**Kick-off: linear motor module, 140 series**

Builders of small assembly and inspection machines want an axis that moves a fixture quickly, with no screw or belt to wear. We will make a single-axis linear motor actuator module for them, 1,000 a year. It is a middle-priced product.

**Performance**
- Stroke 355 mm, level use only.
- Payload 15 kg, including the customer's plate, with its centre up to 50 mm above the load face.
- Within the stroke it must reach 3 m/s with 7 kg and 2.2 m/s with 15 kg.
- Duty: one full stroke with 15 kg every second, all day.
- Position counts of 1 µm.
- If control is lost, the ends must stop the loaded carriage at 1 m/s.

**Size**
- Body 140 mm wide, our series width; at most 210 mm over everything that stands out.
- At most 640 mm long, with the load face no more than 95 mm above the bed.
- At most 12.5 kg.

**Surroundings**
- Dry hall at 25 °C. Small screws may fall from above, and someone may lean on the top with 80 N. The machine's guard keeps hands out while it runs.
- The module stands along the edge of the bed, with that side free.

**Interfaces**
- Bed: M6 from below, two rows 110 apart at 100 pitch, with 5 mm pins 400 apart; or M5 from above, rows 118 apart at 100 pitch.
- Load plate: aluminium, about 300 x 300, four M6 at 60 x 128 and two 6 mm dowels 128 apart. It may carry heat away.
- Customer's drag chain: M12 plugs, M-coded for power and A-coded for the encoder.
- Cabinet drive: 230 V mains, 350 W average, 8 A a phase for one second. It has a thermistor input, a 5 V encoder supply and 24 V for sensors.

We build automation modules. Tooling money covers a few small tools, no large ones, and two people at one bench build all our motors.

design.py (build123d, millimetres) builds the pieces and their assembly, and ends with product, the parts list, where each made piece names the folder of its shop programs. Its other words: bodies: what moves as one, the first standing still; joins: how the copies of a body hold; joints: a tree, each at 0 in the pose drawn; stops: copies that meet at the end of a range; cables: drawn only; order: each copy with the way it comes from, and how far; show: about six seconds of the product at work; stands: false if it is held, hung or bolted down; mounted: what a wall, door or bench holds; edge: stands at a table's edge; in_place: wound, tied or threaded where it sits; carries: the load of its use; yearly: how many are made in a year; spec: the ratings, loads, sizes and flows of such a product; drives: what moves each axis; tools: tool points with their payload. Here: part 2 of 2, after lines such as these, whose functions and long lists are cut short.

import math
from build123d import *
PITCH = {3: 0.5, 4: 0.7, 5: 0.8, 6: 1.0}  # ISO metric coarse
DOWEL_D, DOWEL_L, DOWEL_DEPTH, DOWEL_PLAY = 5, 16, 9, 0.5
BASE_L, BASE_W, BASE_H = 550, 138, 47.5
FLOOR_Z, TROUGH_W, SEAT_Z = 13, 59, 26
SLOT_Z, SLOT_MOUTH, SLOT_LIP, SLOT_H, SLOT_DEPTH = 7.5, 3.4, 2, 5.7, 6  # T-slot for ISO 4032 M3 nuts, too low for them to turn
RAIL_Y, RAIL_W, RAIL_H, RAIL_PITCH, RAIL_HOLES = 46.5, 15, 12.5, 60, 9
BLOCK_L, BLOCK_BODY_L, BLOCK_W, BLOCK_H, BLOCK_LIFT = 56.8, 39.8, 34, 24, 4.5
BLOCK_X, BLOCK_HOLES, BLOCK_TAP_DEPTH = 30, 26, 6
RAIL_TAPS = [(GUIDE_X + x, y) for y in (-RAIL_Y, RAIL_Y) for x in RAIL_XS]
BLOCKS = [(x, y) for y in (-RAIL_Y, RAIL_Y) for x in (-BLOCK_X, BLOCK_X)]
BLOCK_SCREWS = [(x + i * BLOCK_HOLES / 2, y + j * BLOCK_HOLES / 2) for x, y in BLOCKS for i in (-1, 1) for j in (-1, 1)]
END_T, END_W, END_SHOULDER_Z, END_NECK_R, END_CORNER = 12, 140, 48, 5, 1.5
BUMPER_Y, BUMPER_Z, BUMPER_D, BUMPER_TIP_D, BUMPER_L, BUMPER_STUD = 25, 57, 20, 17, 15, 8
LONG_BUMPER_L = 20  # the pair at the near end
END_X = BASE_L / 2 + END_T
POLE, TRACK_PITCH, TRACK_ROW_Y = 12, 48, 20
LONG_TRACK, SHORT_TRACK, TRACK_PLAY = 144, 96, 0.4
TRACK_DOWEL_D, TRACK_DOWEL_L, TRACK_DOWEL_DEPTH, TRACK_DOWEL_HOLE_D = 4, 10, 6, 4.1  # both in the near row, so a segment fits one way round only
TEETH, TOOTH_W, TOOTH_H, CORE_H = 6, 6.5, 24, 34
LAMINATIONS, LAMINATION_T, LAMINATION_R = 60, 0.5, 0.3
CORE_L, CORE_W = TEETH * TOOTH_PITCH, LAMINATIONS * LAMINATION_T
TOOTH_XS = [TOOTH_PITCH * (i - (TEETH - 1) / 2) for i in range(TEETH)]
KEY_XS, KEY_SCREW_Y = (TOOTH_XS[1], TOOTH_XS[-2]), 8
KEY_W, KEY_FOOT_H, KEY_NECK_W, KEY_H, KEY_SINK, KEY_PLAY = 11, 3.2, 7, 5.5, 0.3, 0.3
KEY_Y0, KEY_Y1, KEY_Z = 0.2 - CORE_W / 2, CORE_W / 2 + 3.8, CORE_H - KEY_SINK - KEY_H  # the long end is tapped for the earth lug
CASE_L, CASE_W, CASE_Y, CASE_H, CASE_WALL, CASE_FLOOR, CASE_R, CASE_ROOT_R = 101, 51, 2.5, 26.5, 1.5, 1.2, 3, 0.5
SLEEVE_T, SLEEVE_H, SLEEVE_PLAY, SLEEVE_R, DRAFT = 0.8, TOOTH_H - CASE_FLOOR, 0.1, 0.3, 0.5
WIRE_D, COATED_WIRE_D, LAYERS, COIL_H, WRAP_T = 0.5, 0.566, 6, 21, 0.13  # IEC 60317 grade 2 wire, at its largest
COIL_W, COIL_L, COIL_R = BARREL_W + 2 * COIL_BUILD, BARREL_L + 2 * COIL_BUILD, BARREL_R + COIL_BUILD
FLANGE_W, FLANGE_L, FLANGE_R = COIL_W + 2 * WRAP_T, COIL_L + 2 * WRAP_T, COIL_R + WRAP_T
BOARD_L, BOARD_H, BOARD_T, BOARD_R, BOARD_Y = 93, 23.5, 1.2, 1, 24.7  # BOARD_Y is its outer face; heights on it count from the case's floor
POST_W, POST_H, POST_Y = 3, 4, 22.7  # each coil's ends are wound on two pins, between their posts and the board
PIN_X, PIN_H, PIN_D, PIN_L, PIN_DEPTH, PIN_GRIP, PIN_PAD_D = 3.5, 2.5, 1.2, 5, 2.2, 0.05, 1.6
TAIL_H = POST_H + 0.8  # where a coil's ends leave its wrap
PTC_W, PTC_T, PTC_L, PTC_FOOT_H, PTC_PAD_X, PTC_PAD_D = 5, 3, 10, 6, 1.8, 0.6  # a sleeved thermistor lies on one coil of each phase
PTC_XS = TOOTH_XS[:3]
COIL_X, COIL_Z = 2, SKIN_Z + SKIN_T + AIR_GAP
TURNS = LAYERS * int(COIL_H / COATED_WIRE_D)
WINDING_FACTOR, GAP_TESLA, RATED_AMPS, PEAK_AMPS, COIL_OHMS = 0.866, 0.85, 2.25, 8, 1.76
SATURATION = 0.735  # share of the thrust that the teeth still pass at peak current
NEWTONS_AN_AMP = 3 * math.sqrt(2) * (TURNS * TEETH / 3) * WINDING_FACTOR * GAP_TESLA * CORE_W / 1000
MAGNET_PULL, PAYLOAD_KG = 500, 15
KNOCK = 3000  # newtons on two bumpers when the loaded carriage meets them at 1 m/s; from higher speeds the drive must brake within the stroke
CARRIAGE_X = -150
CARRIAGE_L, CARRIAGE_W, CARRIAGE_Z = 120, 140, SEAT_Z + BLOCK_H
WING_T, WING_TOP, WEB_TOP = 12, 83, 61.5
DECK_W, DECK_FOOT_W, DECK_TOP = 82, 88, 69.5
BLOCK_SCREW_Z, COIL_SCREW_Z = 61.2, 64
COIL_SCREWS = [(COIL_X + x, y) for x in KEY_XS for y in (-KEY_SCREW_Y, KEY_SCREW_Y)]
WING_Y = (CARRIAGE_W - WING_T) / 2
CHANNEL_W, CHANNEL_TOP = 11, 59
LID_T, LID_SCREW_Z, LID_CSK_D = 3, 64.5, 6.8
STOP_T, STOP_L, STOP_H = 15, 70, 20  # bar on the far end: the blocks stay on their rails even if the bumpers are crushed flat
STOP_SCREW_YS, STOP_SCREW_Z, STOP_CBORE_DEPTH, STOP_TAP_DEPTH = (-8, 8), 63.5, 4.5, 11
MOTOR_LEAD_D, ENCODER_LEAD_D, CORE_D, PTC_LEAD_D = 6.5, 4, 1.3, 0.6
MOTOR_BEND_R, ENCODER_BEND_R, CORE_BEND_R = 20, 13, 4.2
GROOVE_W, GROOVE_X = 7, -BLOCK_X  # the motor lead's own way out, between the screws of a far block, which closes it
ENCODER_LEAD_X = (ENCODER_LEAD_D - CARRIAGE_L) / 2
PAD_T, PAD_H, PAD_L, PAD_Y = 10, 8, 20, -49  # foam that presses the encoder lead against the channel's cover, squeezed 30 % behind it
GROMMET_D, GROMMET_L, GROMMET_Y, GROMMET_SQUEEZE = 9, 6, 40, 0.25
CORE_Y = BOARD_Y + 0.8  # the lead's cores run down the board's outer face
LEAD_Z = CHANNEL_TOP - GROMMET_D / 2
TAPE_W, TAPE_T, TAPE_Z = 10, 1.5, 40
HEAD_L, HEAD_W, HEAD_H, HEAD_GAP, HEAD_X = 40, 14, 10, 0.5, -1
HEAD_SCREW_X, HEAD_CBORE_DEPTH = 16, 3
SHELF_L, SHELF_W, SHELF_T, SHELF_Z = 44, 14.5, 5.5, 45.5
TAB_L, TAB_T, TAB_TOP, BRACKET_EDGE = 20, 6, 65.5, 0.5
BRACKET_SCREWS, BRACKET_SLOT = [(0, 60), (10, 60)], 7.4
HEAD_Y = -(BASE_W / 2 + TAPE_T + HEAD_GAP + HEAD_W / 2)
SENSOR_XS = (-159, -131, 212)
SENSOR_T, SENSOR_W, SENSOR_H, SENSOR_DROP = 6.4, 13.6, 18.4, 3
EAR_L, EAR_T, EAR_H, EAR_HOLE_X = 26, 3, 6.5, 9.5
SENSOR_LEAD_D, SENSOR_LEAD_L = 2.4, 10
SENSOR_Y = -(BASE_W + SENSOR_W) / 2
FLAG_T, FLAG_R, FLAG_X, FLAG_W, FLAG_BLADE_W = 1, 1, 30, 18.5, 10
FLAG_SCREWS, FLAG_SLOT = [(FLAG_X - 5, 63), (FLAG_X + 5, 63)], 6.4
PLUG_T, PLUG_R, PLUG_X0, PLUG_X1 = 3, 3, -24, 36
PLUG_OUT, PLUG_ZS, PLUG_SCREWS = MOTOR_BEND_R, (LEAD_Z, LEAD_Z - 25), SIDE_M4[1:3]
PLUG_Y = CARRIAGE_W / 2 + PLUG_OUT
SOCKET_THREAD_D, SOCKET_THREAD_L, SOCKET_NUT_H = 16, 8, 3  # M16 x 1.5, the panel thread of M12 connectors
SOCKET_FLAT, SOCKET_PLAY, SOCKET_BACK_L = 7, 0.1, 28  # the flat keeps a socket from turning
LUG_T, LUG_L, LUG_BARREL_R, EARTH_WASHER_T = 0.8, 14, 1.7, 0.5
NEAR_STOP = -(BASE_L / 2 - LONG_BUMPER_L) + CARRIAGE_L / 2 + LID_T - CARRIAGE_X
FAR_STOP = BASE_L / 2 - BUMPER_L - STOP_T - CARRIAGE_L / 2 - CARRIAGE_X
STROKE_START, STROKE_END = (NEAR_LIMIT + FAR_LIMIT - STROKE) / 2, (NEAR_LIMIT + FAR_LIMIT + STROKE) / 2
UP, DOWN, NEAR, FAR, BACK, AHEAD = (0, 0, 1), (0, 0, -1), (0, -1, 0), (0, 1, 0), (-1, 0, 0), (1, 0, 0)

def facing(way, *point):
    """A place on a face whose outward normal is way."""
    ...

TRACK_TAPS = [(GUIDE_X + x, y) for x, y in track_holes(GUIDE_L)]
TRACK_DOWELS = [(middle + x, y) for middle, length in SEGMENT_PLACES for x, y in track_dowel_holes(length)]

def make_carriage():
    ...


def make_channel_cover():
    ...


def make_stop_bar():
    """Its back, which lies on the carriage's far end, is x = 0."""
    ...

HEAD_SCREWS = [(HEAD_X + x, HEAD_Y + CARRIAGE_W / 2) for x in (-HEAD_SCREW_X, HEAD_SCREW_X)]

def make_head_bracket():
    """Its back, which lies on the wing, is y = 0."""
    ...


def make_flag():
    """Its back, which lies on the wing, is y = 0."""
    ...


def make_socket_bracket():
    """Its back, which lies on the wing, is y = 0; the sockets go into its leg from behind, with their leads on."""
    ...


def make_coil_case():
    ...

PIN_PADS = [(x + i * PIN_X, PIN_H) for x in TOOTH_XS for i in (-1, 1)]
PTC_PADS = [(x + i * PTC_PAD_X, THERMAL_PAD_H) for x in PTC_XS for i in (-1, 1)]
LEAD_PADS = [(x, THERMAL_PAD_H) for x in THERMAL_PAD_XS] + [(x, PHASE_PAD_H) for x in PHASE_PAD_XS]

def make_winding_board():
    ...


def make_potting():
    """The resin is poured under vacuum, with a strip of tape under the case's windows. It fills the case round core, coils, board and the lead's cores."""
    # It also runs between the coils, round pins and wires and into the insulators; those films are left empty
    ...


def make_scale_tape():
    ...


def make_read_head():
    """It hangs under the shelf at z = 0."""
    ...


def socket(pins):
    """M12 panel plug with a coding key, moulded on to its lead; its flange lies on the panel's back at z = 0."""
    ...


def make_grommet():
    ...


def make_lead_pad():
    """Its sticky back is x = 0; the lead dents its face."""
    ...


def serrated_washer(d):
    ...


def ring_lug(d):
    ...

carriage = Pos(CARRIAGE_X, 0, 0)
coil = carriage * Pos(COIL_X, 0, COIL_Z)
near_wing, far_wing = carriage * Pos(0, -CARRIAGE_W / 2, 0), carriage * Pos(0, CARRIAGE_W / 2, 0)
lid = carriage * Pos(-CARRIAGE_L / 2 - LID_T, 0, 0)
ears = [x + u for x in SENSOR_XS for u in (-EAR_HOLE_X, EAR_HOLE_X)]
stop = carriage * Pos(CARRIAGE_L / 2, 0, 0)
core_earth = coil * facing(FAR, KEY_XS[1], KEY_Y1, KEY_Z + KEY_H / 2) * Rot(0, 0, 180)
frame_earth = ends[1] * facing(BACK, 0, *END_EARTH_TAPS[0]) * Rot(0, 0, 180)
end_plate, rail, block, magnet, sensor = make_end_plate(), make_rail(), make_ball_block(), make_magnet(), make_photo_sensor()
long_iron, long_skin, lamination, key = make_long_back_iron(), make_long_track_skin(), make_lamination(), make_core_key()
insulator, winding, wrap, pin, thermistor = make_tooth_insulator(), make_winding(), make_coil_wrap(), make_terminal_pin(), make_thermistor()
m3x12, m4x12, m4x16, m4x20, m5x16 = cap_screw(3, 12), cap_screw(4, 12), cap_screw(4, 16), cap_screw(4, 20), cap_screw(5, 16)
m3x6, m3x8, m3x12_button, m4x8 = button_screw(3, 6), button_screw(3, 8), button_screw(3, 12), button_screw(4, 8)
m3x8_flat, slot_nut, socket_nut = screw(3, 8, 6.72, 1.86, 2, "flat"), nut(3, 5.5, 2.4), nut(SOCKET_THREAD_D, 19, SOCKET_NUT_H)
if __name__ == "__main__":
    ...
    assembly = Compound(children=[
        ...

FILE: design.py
        Pos(0, -BASE_W / 2, TAPE_Z) * make_scale_tape(),  # Scale tape-1
        *[Pos(x, -BASE_W / 2, SLOT_Z) * sensor for x in SENSOR_XS],  # Photo sensor
        *[facing(FAR, x, SLOT_LIP - BASE_W / 2, SLOT_Z) * slot_nut for x in ears],  # Slot nut
        *[facing(NEAR, x, -BASE_W / 2 - EAR_T, SLOT_Z) * m3x8 for x in ears],  # Sensor screw
        carriage * make_carriage(),  # Carriage-1
        *[carriage * Pos(x, y, SEAT_Z) * block for x, y in BLOCKS],  # Ball block
        *[carriage * Pos(x, y, BLOCK_SCREW_Z) * m4x16 for x, y in BLOCK_SCREWS],  # Block screw
        *[coil * facing(NEAR, 0, CORE_W / 2 - i * LAMINATION_T, 0) * lamination for i in range(LAMINATIONS)],  # Lamination
        *[coil * Pos(x, 0, KEY_Z) * key for x in KEY_XS],  # Core key
        *[coil * Pos(x, 0, TOOTH_H) * insulator for x in TOOTH_XS],  # Tooth insulator
        *[coil * facing(FAR, x, POST_Y - PIN_DEPTH, CASE_FLOOR + z) * pin for x, z in PIN_PADS],  # Terminal pin
        *[coil * Pos(x, 0, TOOTH_H - SLEEVE_H / 2) * winding for x in TOOTH_XS],  # Winding
        *[coil * Pos(x, 0, TOOTH_H - SLEEVE_H / 2) * wrap for x in TOOTH_XS],  # Coil wrap
        *[coil * Pos(x, FLANGE_L / 2, CASE_FLOOR + PTC_FOOT_H) * thermistor for x in PTC_XS],  # Thermistor
        coil * facing(NEAR, 0, BOARD_Y, CASE_FLOOR) * make_winding_board(),  # Winding board-1
        coil * make_coil_case(),  # Coil case-1
        coil * make_potting(),  # Potting-1
        core_earth * serrated_washer(3),  # Core earth washer-1
        core_earth * Pos(0, 0, EARTH_WASHER_T) * ring_lug(3),  # Core earth lug-1
        core_earth * Pos(0, 0, EARTH_WASHER_T + LUG_T) * m3x6,  # Core earth screw-1
        carriage * facing(FAR, GROOVE_X, GROMMET_Y, LEAD_Z) * make_grommet(),  # Grommet-1
        *[carriage * Pos(x, y, COIL_SCREW_Z) * m4x12 for x, y in COIL_SCREWS],  # Coil screw
        stop * make_stop_bar(),  # Stop bar-1
        *[stop * facing(AHEAD, STOP_T - STOP_CBORE_DEPTH, y, STOP_SCREW_Z) * m4x20 for y in STOP_SCREW_YS],  # Stop bar screw
        carriage * Pos(CHANNEL_W - CARRIAGE_L / 2, PAD_Y, LEAD_Z) * make_lead_pad(),  # Lead pad-1
        lid * make_channel_cover(),  # Channel cover-1
        *[lid * facing(BACK, 0, y, LID_SCREW_Z) * m3x8_flat for y in (-WING_Y, WING_Y)],  # Channel screw
        near_wing * make_head_bracket(),  # Head bracket-1
        *[near_wing * facing(NEAR, x, -TAB_T, z) * m3x12_button for x, z in BRACKET_SCREWS],  # Bracket screw
        carriage * Pos(HEAD_X, HEAD_Y, SHELF_Z) * make_read_head(),  # Read head-1
        *[near_wing * facing(DOWN, x, y, SHELF_Z - HEAD_H + HEAD_CBORE_DEPTH) * m3x12 for x, y in HEAD_SCREWS],  # Head screw
        near_wing * Pos(FLAG_X, 0, 0) * make_flag(),  # Flag-1
        *[near_wing * facing(NEAR, x, -FLAG_T, z) * m3x6 for x, z in FLAG_SCREWS],  # Flag screw
        far_wing * make_socket_bracket(),  # Socket bracket-1
        *[far_wing * facing(FAR, x, PLUG_T, z) * m4x8 for x, z in PLUG_SCREWS],  # Socket bracket screw
        far_wing * facing(AHEAD, PLUG_X1 - PLUG_T, PLUG_OUT, PLUG_ZS[0]) * socket(6),  # Motor socket-1
        far_wing * facing(AHEAD, PLUG_X1 - PLUG_T, PLUG_OUT, PLUG_ZS[1]) * socket(8),  # Encoder socket-1
        *[far_wing * facing(AHEAD, PLUG_X1, PLUG_OUT, z) * socket_nut for z in PLUG_ZS],  # Socket nut
        frame_earth * serrated_washer(4),  # Earth washer-1
        frame_earth * Pos(0, 0, EARTH_WASHER_T) * ring_lug(4),  # Earth lug-1
        frame_earth * Pos(0, 0, EARTH_WASHER_T + LUG_T) * m4x8,  # Earth screw-1
    ])


def copies(name, count, first=1):
    return [f"{name}-{i}" for i in range(first, first + count)]


def put(what, way=UP, travel=40):
    return {"put": [what] if isinstance(what, str) else what, "from": way, "travel": travel}


def thread(male, d, pitch, start, end):
    return {"male": male, "d": d, "pitch": pitch, "from": start, "to": end}


def lead(body, d, finish, corners, radius):
    """A cable along straight runs that are joined by bends of that radius."""
    points = [Vector(p) + Vector(CARRIAGE_X * (body == "carriage"), 0, 0) for p in corners]
    ways = [(b - a).normalized() for a, b in zip(points, points[1:])]
    through = [(points[0], ways[0])]
    for corner, before, after in zip(points[1:], ways, ways[1:]):
        half = math.radians(before.get_angle(after)) / 2
        middle = corner + (after - before).normalized() * radius * (1 / math.cos(half) - 1)
        through += [(corner - before * radius * math.tan(half), before), (middle, (before + after).normalized()), (corner + after * radius * math.tan(half), after)]
    through.append((points[-1], ways[-1]))
    return {"d": d, "finish": finish, "through": [[body, [round(v, 3) for v in p], [round(v, 4) for v in way]] for p, way in through]}


ALUMINIUM, BRIGHT = "#d9dcec anodised aluminium", "#fafafa stainless steel"
GUIDE = "linear guide EGH15CA, size 15 rail with two ball blocks, light preload, flush grease nipples"
SHEATH_END_Y, FLOOR_OF_CASE = GROMMET_Y - 4, COIL_Z + CASE_FLOOR
SOCKET_BACK_X = PLUG_X1 - PLUG_T - SOCKET_BACK_L
SOCKET_THREADS = [thread(True, SOCKET_THREAD_D, 1.5, [0, 0, 0], [0, 0, SOCKET_THREAD_L])]
BUMPER_THREADS = [thread(True, 5, PITCH[5], [0, 0, 0], [0, 0, -BUMPER_STUD])]
OUTLET_X, OUTLET_Z = HEAD_X - HEAD_L / 2, SHELF_Z - HEAD_H / 2
LUG_Y, LUG_Z = KEY_Y1 + EARTH_WASHER_T + LUG_BARREL_R, COIL_Z + KEY_Z + KEY_H / 2
MOTOR_LEAD = [(GROOVE_X, SHEATH_END_Y, LEAD_Z), (GROOVE_X, PLUG_Y, LEAD_Z), (SOCKET_BACK_X, PLUG_Y, LEAD_Z)]
LEAD_CORES = [  # one over the other along the bay, and down to the board
    [(GROOVE_X, SHEATH_END_Y, level), (GROOVE_X, CORE_Y, level), (COIL_X + x, CORE_Y, level), (COIL_X + x, CORE_Y, FLOOR_OF_CASE + z)]
    for (x, z), level in zip(LEAD_PADS, (LEAD_Z + CORE_D * i for i in range(-2, 3)))
]
EARTH_WIRE = [  # the lead's earth core and its screen, to the lug on the core
    (GROOVE_X - CORE_D, SHEATH_END_Y, LUG_Z), (GROOVE_X - CORE_D, LUG_Y, LUG_Z), (COIL_X + KEY_XS[1] - LUG_L, LUG_Y, LUG_Z),
]
COIL_TAILS = [
    [(COIL_X + x, y, FLOOR_OF_CASE + h) for y, h in ((COIL_L / 2 - WIRE_D, TAIL_H), (POST_Y + 0.4, TAIL_H), (POST_Y + 0.4, z))]
    for x, z in PIN_PADS
]
PTC_LEADS = [
    [(COIL_X + x, y, FLOOR_OF_CASE + h) for y, h in (((FLANGE_L + PTC_T) / 2, PTC_FOOT_H + PTC_L), ((FLANGE_L + PTC_T) / 2, z), (BOARD_Y, z))]
    for x, z in PTC_PADS
]
ENCODER_LEAD = [  # from the head into the channel's near mouth, across, and down to the lower socket
    (OUTLET_X, HEAD_Y, OUTLET_Z), (OUTLET_X - 12, HEAD_Y, OUTLET_Z), (ENCODER_LEAD_X, HEAD_Y - 2, LEAD_Z),
    (ENCODER_LEAD_X, PLUG_Y - 5, LEAD_Z), (ENCODER_LEAD_X + 18, PLUG_Y, PLUG_ZS[1]), (SOCKET_BACK_X, PLUG_Y, PLUG_ZS[1]),
]
SEGMENTS = [*[(f"Long back iron-{i}", f"Long track skin-{i}", LONG_TRACK) for i in (1, 2, 3)], ("Short back iron-1", "Short track skin-1", SHORT_TRACK)]
MAGNETS = [
    [f"{pole} magnet-{i * LONG_TRACK // (2 * POLE) + k + 1}" for k in range(length // (2 * POLE)) for pole in ("North", "South")]
    for i, (iron, skin, length) in enumerate(SEGMENTS)
]
STACK, INSULATORS, WINDINGS = copies("Lamination", LAMINATIONS), copies("Tooth insulator", TEETH), copies("Winding", TEETH)
WRAPS, PINS, THERMISTORS = copies("Coil wrap", TEETH), copies("Terminal pin", len(PIN_PADS)), copies("Thermistor", len(PTC_XS))
CORE_EARTH = ["Core earth washer-1", "Core earth lug-1", "Core earth screw-1"]

product = {
    "name": "Linear motor stage 140",
    "yearly": 1000,
    "pieces": {
        "Base": {"folder": "base", "material": "aluminium 6063-T6", "finish": ALUMINIUM},
        "End plate": {"folder": "end_plate", "material": "aluminium 6061-T6", "finish": ALUMINIUM},
        "Cover": {"folder": "cover", "material": "aluminium 6063-T6", "finish": ALUMINIUM},
        "Carriage": {"folder": "carriage", "material": "aluminium 6063-T6", "finish": ALUMINIUM},
        "Channel cover": {"folder": "channel_cover", "material": "aluminium 6061-T6", "finish": "#fafafa anodised aluminium"},
        "Stop bar": {"folder": "stop_bar", "material": "aluminium 6061-T6", "finish": ALUMINIUM},
        "Head bracket": {"folder": "head_bracket", "material": "aluminium 6061-T6", "finish": ALUMINIUM},
        "Flag": {"folder": "flag", "material": "steel DC01", "finish": "zinc steel"},
        "Socket bracket": {"folder": "socket_bracket", "material": "aluminium 5052-H32", "finish": ALUMINIUM},
        "Long back iron": {"folder": "long_back_iron", "material": "mild steel S235", "finish": "nickel"},
        "Short back iron": {"folder": "short_back_iron", "material": "mild steel S235", "finish": "nickel"},
        "Long track skin": {"folder": "long_track_skin", "material": "stainless steel 304", "finish": BRIGHT},
        "Short track skin": {"folder": "short_track_skin", "material": "stainless steel 304", "finish": BRIGHT},
        "Lamination": {"folder": "lamination", "material": "electrical steel M400-50A", "finish": "steel"},
        "Core key": {"folder": "core_key", "material": "mild steel S235", "finish": "blackened steel"},
        "Tooth insulator": {"folder": "tooth_insulator", "material": "PPS-GF40", "finish": "black plastic"},
        "Coil case": {"folder": "coil_case", "material": "PPS-GF40", "finish": "light grey plastic"},
        "Winding board": {"folder": "winding_board", "material": "FR4", "finish": "green plastic"},
        # Wire, tape and resin are bought; the maker winds and pours them
        "Winding": {"bought": f"enamelled copper wire {WIRE_D} mm grade 2 class H, {TURNS} turns, {COIL_OHMS} ohm", "material": "copper", "finish": "copper", "grams": 35},
        "Coil wrap": {"bought": f"self-adhesive aramid insulating tape {WRAP_T} x {COIL_H}, class H", "material": "aramid paper", "finish": "#e8dfc4 plastic", "grams": 0.3},
        "Potting": {"bought": "heat-conducting epoxy potting resin, class F", "material": "epoxy", "finish": "dark grey plastic", "grams": 50},
        "Terminal pin": {"bought": f"bobbin terminal pin {PIN_D} x {PIN_L}, knurled, tinned brass", "material": "brass", "finish": "tin", "grams": 0.05},
        "Thermistor": {"bought": "PTC motor thermistor DIN 44081, 140 C, 100 ohm, bead and leads sleeved for reinforced insulation, 4 kV", "finish": "white plastic", "grams": 0.3},
        "North magnet": {"bought": "NdFeB magnet N48SH 30 x 9.5 x 4, nickel-plated, north up", "material": "NdFeB", "finish": "nickel", "grams": 8.6},
        "South magnet": {"bought": "NdFeB magnet N48SH 30 x 9.5 x 4, nickel-plated, south up", "material": "NdFeB", "finish": "nickel", "grams": 8.6},
        "Rail": {"bought": GUIDE, "material": "bearing steel 100Cr6", "finish": "#d9d0c4 steel", "grams": 650},
        "Ball block": {
            "bought": GUIDE, "material": "bearing steel 100Cr6", "finish": "steel", "grams": 150,
            "threads": [
                thread(False, 4, PITCH[4], [i * BLOCK_HOLES / 2, j * BLOCK_HOLES / 2, BLOCK_H], [i * BLOCK_HOLES / 2, j * BLOCK_HOLES / 2, BLOCK_H - BLOCK_TAP_DEPTH])
                for i in (-1, 1) for j in (-1, 1)
            ],
        },
        "Scale tape": {"bought": "self-adhesive magnetic scale tape 10 x 1.5, 2 mm poles", "finish": "#7d2626 plastic", "grams": 34},
        "Read head": {"bought": "magnetic linear encoder read head, 1 um, an index pulse at each pole, RS-422, 5 V 50 mA", "finish": "#e6d3df plastic", "grams": 25},
        "Photo sensor": {"bought": "slotted photo sensor, T-shaped, 5 mm slot, with lead, 24 V 15 mA", "finish": "#f4e9f0 plastic", "grams": 4},
        "Bumper": {"bought": f"polyurethane buffer {BUMPER_D} x {BUMPER_L} with M5 x 8 stud", "material": "polyurethane", "finish": "#d8c3cc plastic", "grams": 9, "threads": BUMPER_THREADS},
        "Long bumper": {"bought": f"polyurethane buffer {BUMPER_D} x {LONG_BUMPER_L} with M5 x 8 stud", "material": "polyurethane", "finish": "#d8c3cc plastic", "grams": 11, "threads": BUMPER_THREADS},
        "Motor socket": {"bought": "M12 power inlet socket for the supply from the servo drive, M-coded, 5 + PE, 630 V 8 A, rear-mounting, moulded on to a screened lead", "finish": "nickel", "grams": 30, "threads": SOCKET_THREADS},
        "Encoder socket": {"bought": "M12 panel socket for the encoder's 5 V supply and signals, A-coded, 8 poles, 30 V 2 A, rear-mounting, moulded on to the head's lead", "finish": "nickel", "grams": 28, "threads": SOCKET_THREADS},
        "Socket nut": {"bought": "flat panel nut M16 x 1.5, 19 across flats", "material": "brass", "finish": "nickel", "grams": 3, "threads": [thread(False, SOCKET_THREAD_D, 1.5, [0, 0, 0], [0, 0, SOCKET_NUT_H])]},
        "Earth lug": {"bought": "ring terminal M4 for the earth wire, tinned copper", "material": "copper", "finish": "tin", "grams": 1},
        "Earth washer": {"bought": "serrated lock washer DIN 6798 A4.3", "material": "spring steel", "finish": "zinc steel", "grams": 0.2},
        "Core earth lug": {"bought": "ring terminal M3 for the earth wire, tinned copper", "material": "copper", "finish": "tin", "grams": 0.8},
        "Core earth washer": {"bought": "serrated lock washer DIN 6798 A3.2", "material": "spring steel", "finish": "zinc steel", "grams": 0.1},
        "Lead pad": {"bought": f"self-adhesive EPDM foam strip {PAD_T} x {PAD_H}, {PAD_L} long", "material": "foam", "finish": "black rubber", "grams": 0.2},
        "Grommet": {"bought": "split cable grommet 6.5 x 9.5 x 6", "material": "rubber CR", "finish": "black rubber", "grams": 0.3},
        "Slot nut": {"bought": "ISO4032 M3"},
        "Dowel": {"bought": f"ISO2338 {DOWEL_D}x{DOWEL_L}"},
        "Track dowel": {"bought": f"ISO2338 {TRACK_DOWEL_D}x{TRACK_DOWEL_L}"},
        "Rail screw": {"bought": "ISO4762 M4x16"},
        "Block screw": {"bought": "ISO4762 M4x16"},
        "Coil screw": {"bought": "ISO4762 M4x12"},
        "Stop bar screw": {"bought": "ISO4762 M4x20"},
        "Track screw": {"bought": "ISO4762 M4x12", "finish": "stainless steel"},
        "Cover screw": {"bought": "ISO4762 M4x12", "finish": "stainless steel"},
        "End screw": {"bought": "ISO4762 M5x16", "finish": "zinc steel"},  # class 8.8: they take the knock on the bumpers
        "Head screw": {"bought": "ISO4762 M3x12", "finish": "stainless steel"},
        "Channel screw": {"bought": "ISO10642 M3x8", "finish": "stainless steel"},
        "Bracket screw": {"bought": "ISO7380 M3x12", "finish": "stainless steel"},
        "Sensor screw": {"bought": "ISO7380 M3x8", "finish": "stainless steel"},
        "Flag screw": {"bought": "ISO7380 M3x6", "finish": "stainless steel"},
        "Socket bracket screw": {"bought": "ISO7380 M4x8", "finish": "stainless steel"},
        "Earth screw": {"bought": "ISO7380 M4x8", "finish": "stainless steel"},
        "Core earth screw": {"bought": "ISO7380 M3x6", "finish": "stainless steel"},
    },
    "bodies": {
        "frame": ["Base-1"],
        "carriage": [
            "Carriage-1", *copies("Ball block", 4), *copies("Block screw", 16), *STACK, *copies("Core key", 2), *INSULATORS, *PINS, *WINDINGS, *WRAPS, *THERMISTORS,
            "Coil case-1", "Winding board-1", "Potting-1", "Grommet-1", *copies("Coil screw", 4), "Lead pad-1", "Channel cover-1", *copies("Channel screw", 2),
            "Head bracket-1", *copies("Bracket screw", 2), "Read head-1", *copies("Head screw", 2), "Flag-1", *copies("Flag screw", 2),
            "Socket bracket-1", *copies("Socket bracket screw", 2), "Motor socket-1", "Encoder socket-1", *copies("Socket nut", 2),
            "Stop bar-1", *copies("Stop bar screw", 2), *CORE_EARTH,
        ],
    },
    "joins": [
        *[[magnet, piece, "glue"] for (iron, skin, length), magnets in zip(SEGMENTS, MAGNETS) for magnet in magnets for piece in (iron, skin)],
        *[[a, b, "glue"] for a, b in zip(STACK, STACK[1:])],  # bonding varnish
        *[[insulator, STACK[0], "glue"] for insulator in INSULATORS],  # the resin bonds each to its whole tooth, not to one lamination
        *[[winding, insulator, "linked"] for winding, insulator in zip(WINDINGS, INSULATORS)],
        *[[wrap, winding, "glue"] for wrap, winding in zip(WRAPS, WINDINGS)],
        *[[thermistor, wrap, "glue"] for thermistor, wrap in zip(THERMISTORS, WRAPS)],
        *[[pin, INSULATORS[i // 2], "press"] for i, pin in enumerate(PINS)],
        *[[pin, "Winding board-1", "solder"] for pin in PINS],
        *[["Potting-1", piece, "glue"] for piece in ("Coil case-1", "Winding board-1", STACK[0], STACK[-1], *WRAPS)],
        *[[dowel, "Base-1", "press"] for dowel in copies("Track dowel", len(TRACK_DOWELS))],
        ["Lead pad-1", "Carriage-1", "glue"],
        ["Scale tape-1", "Base-1", "glue"],
    ],
    "joints": [{"name": "x", "type": "slide", "on": "frame", "moves": "carriage", "at": [CARRIAGE_X, 0, SEAT_Z + RAIL_H], "axis": AHEAD, "range": [NEAR_STOP, FAR_STOP]}],
    "stops": [
        {"joint": "x", "at": NEAR_STOP, "between": ["Channel cover-1", "Long bumper-1"]},
        {"joint": "x", "at": FAR_STOP, "between": ["Stop bar-1", "Bumper-1"]},
    ],
    "drives": [{
        "joint": "x", "by": ["North magnet-6", "Winding-3"],
        "speed": 3000, "brake": False,  # reached within the stroke with up to 7 kg; 2.2 m/s with the full payload
        "rated": round(NEWTONS_AN_AMP * RATED_AMPS), "peak": round(NEWTONS_AN_AMP * PEAK_AMPS * SATURATION),
    }],
    "tools": [{"on": "Carriage-1", "at": [CARRIAGE_X, 0, WING_TOP], "payload_kg": PAYLOAD_KG}],
    "carries": [{"on": ["Carriage-1"], "newtons": 10 * PAYLOAD_KG}],

    # Electrics. The servo drive, its 24 V unit and the stop button stand in the machine's cabinet; the user's drag chain plugs into the two sockets.
    #   Motor rail: drive output from 230 V mains (325 V bus), 2.25 A continuous, 8 A for a second. Motor socket, motor lead (screened, 4 x 0.34 mm2 and a
    #     separately screened pair of 0.14), winding board, pins, two windings in series a phase, star point on the board. There is no brake and no fan.
    #   Protection: the mains fuse is in the cabinet, and the drive limits current and its time; at standstill it allows 70 % of the rated thrust.
    #   Heat: 75 W at rated thrust go through core and carriage into the user's plate, which is aluminium, 300 x 300 or its like; in a room of 25 C the coils reach 130.
    #   Three thermistors in series, one on each phase: the lead's white pair to the drive's isolated PTC input, 2.5 V, under 1 mA; any one trips it at 140 C.
    #     Their sleeves, 6 mm on the board and the resin part them from the phases; each coil unit is tested at 3 kV.
    #   5 V rail: the drive's encoder supply, 50 mA. Encoder socket, encoder lead (screened, 4 pairs), read head; A, B and the index go back as RS-422.
    #   24 V rail: the cabinet's unit, 3 x 15 mA: near limit, home, far limit.
    #     A dark or broken limit stops the axis, and stays dark up to the bumpers. The datum is the first index pulse after the home sensor's edge.
    #   Earth: the motor socket's earth contact, through the lead's earth core and screen, to the lug on the core; the lug on the far end plate takes the machine's bonding wire.
    #     Threads, screw seats, rail seats and the core's seat are masked in anodising, so each side is bonded throughout.
    #   Stop button: the drive brakes the axis, then its safe torque off cuts the motor rail. The side openings are bare: the machine's guard keeps hands out.
    "cables": [
        lead("carriage", MOTOR_LEAD_D, "orange rubber", MOTOR_LEAD, MOTOR_BEND_R),
        *[lead("carriage", CORE_D, f"{colour} plastic", core, CORE_BEND_R) for core, colour in zip(LEAD_CORES, ("white", "white", "grey", "black", "brown"))],
        *[lead("carriage", WIRE_D, "copper", tail, 3 * WIRE_D) for tail in COIL_TAILS],
        *[lead("carriage", PTC_LEAD_D, "white plastic", wire, 3 * PTC_LEAD_D) for wire in PTC_LEADS],
        lead("carriage", CORE_D, "green plastic", EARTH_WIRE, CORE_BEND_R),
        lead("carriage", ENCODER_LEAD_D, "light grey rubber", ENCODER_LEAD, ENCODER_BEND_R),
        # Each sensor's lead runs on to a keyed plug in the cabinet; only its start is here
        *[lead("frame", SENSOR_LEAD_D, "light grey rubber", [(x, SENSOR_Y, SLOT_Z - SENSOR_DROP - drop) for drop in (0, SENSOR_LEAD_L)], 0) for x in SENSOR_XS],
    ],
    "order": [
        *[{"group": f"track {i}", "steps": [put(iron), put(magnets), put(skin)]} for i, ((iron, skin, length), magnets) in enumerate(zip(SEGMENTS, MAGNETS), 1)],
        *[
            {"group": f"coil {i + 1}", "steps": [
                put(INSULATORS[i]), put(PINS[2 * i:2 * i + 2], FAR, 10), {"put": [WINDINGS[i]], "in_place": "wound"}, {"put": [WRAPS[i]], "in_place": "wound"},
            ]}
            for i in range(TEETH)
        ],
        {"group": "coil unit", "steps": [
            *[put(lamination, NEAR, 10) for lamination in STACK],
            *[put(f"@coil {i + 1}", DOWN) for i in range(TEETH)], put(THERMISTORS, FAR, 10),
            put("Winding board-1", FAR, 10),  # pins, thermistors and the lead's cores are soldered while its outer face lies open
            put("Coil case-1", DOWN), {"put": ["Potting-1"], "in_place": "poured"},
            put(copies("Core key", 2), FAR), *[put(piece, FAR, 15) for piece in CORE_EARTH],
        ]},
        {"group": "slider", "steps": [
            put("Carriage-1"), put("Grommet-1", DOWN), put("@coil unit", DOWN), put(copies("Coil screw", 4)), put("Lead pad-1", BACK, 20),
            put(copies("Ball block", 4), DOWN), put(copies("Block screw", 16)),  # the far blocks are tightened once they are on their rail
            put("Stop bar-1", AHEAD), put(copies("Stop bar screw", 2), AHEAD),
        ]},
        {"group": "encoder", "steps": [put("Head bracket-1"), put("Read head-1", DOWN), put(copies("Head screw", 2), DOWN)]},
        put("Base-1"),
        put(copies("Rail", 2)), put(copies("Rail screw", len(RAIL_TAPS))),
        put(copies("Track dowel", len(TRACK_DOWELS))), *[put(f"@track {i}") for i in (1, 2, 3, 4)], put(copies("Track screw", len(TRACK_TAPS))),
        put("@slider", BACK, 200),  # run on from two transfer rails, so that the blocks bear the magnets' pull from the start
        put("Socket bracket-1", FAR), put(copies("Socket bracket screw", 2), FAR),
        put("Scale tape-1", NEAR), put("@encoder", NEAR), put(copies("Bracket screw", 2), NEAR),
        put(["Motor socket-1", "Encoder socket-1"], BACK, 22), put(copies("Socket nut", 2), AHEAD, 20),
        put("Channel cover-1", BACK, 20), put(copies("Channel screw", 2), BACK, 20),
        put(copies("Slot nut", 2, 5), AHEAD, 90), put(copies("Slot nut", 4), BACK, 170),
        put(copies("Photo sensor", 3), NEAR), put(copies("Sensor screw", 6), NEAR),
        put("Flag-1", NEAR), put(copies("Flag screw", 2), NEAR),
        put(copies("Dowel", 2), BACK), put(copies("Dowel", 2, 3), AHEAD),
        put("End plate-1", BACK), put(copies("End screw", 4), BACK), put(copies("Long bumper", 2), AHEAD, 12),
        put("End plate-2", AHEAD), put(copies("End screw", 4, 5), AHEAD), put(copies("Bumper", 2), BACK, 12),
        put("Earth washer-1", AHEAD), put("Earth lug-1", AHEAD), put("Earth screw-1", AHEAD),
        put("Cover-1"), put(copies("Cover screw", 4)),
    ],
    "show": [
        {"move": {"x": STROKE_START}, "seconds": 0.8},
        {"move": {"x": STROKE_END}, "seconds": 1.4},
        *[{"move": {"x": STROKE_END - 90 * i}, "seconds": 0.6} for i in (1, 2, 3)],
        {"move": {"x": STROKE_END}, "seconds": 0.8},
        {"move": {"x": 0}, "seconds": 1.2},
    ],
    "mounted": ["Base-1"],
    "stands": False,
    "edge": [0, -1, END_W / 2],  # the sensors' leads hang over the edge of the bed
    "spec": {
        "size": [2 * END_X, None, None],
        "grams": 11000,
        "volts": 230,
        "watts": 350,
        "loads": [
            {"on": "Carriage-1", "newtons": MAGNET_PULL + 10 * PAYLOAD_KG, "way": DOWN, "at": [CARRIAGE_X, 0, DECK_TOP]},
            {"on": "End plate-2", "newtons": KNOCK, "way": AHEAD, "at": [BASE_L / 2, 0, BUMPER_Z]},
            # The cover lies on the carriage there and passes the knock straight on; its screws take none of it
            {"on": "Channel cover-1", "newtons": KNOCK / 2, "way": AHEAD, "at": [CARRIAGE_X - CARRIAGE_L / 2 - LID_T, -BUMPER_Y, BUMPER_Z]},
        ],
    },
}
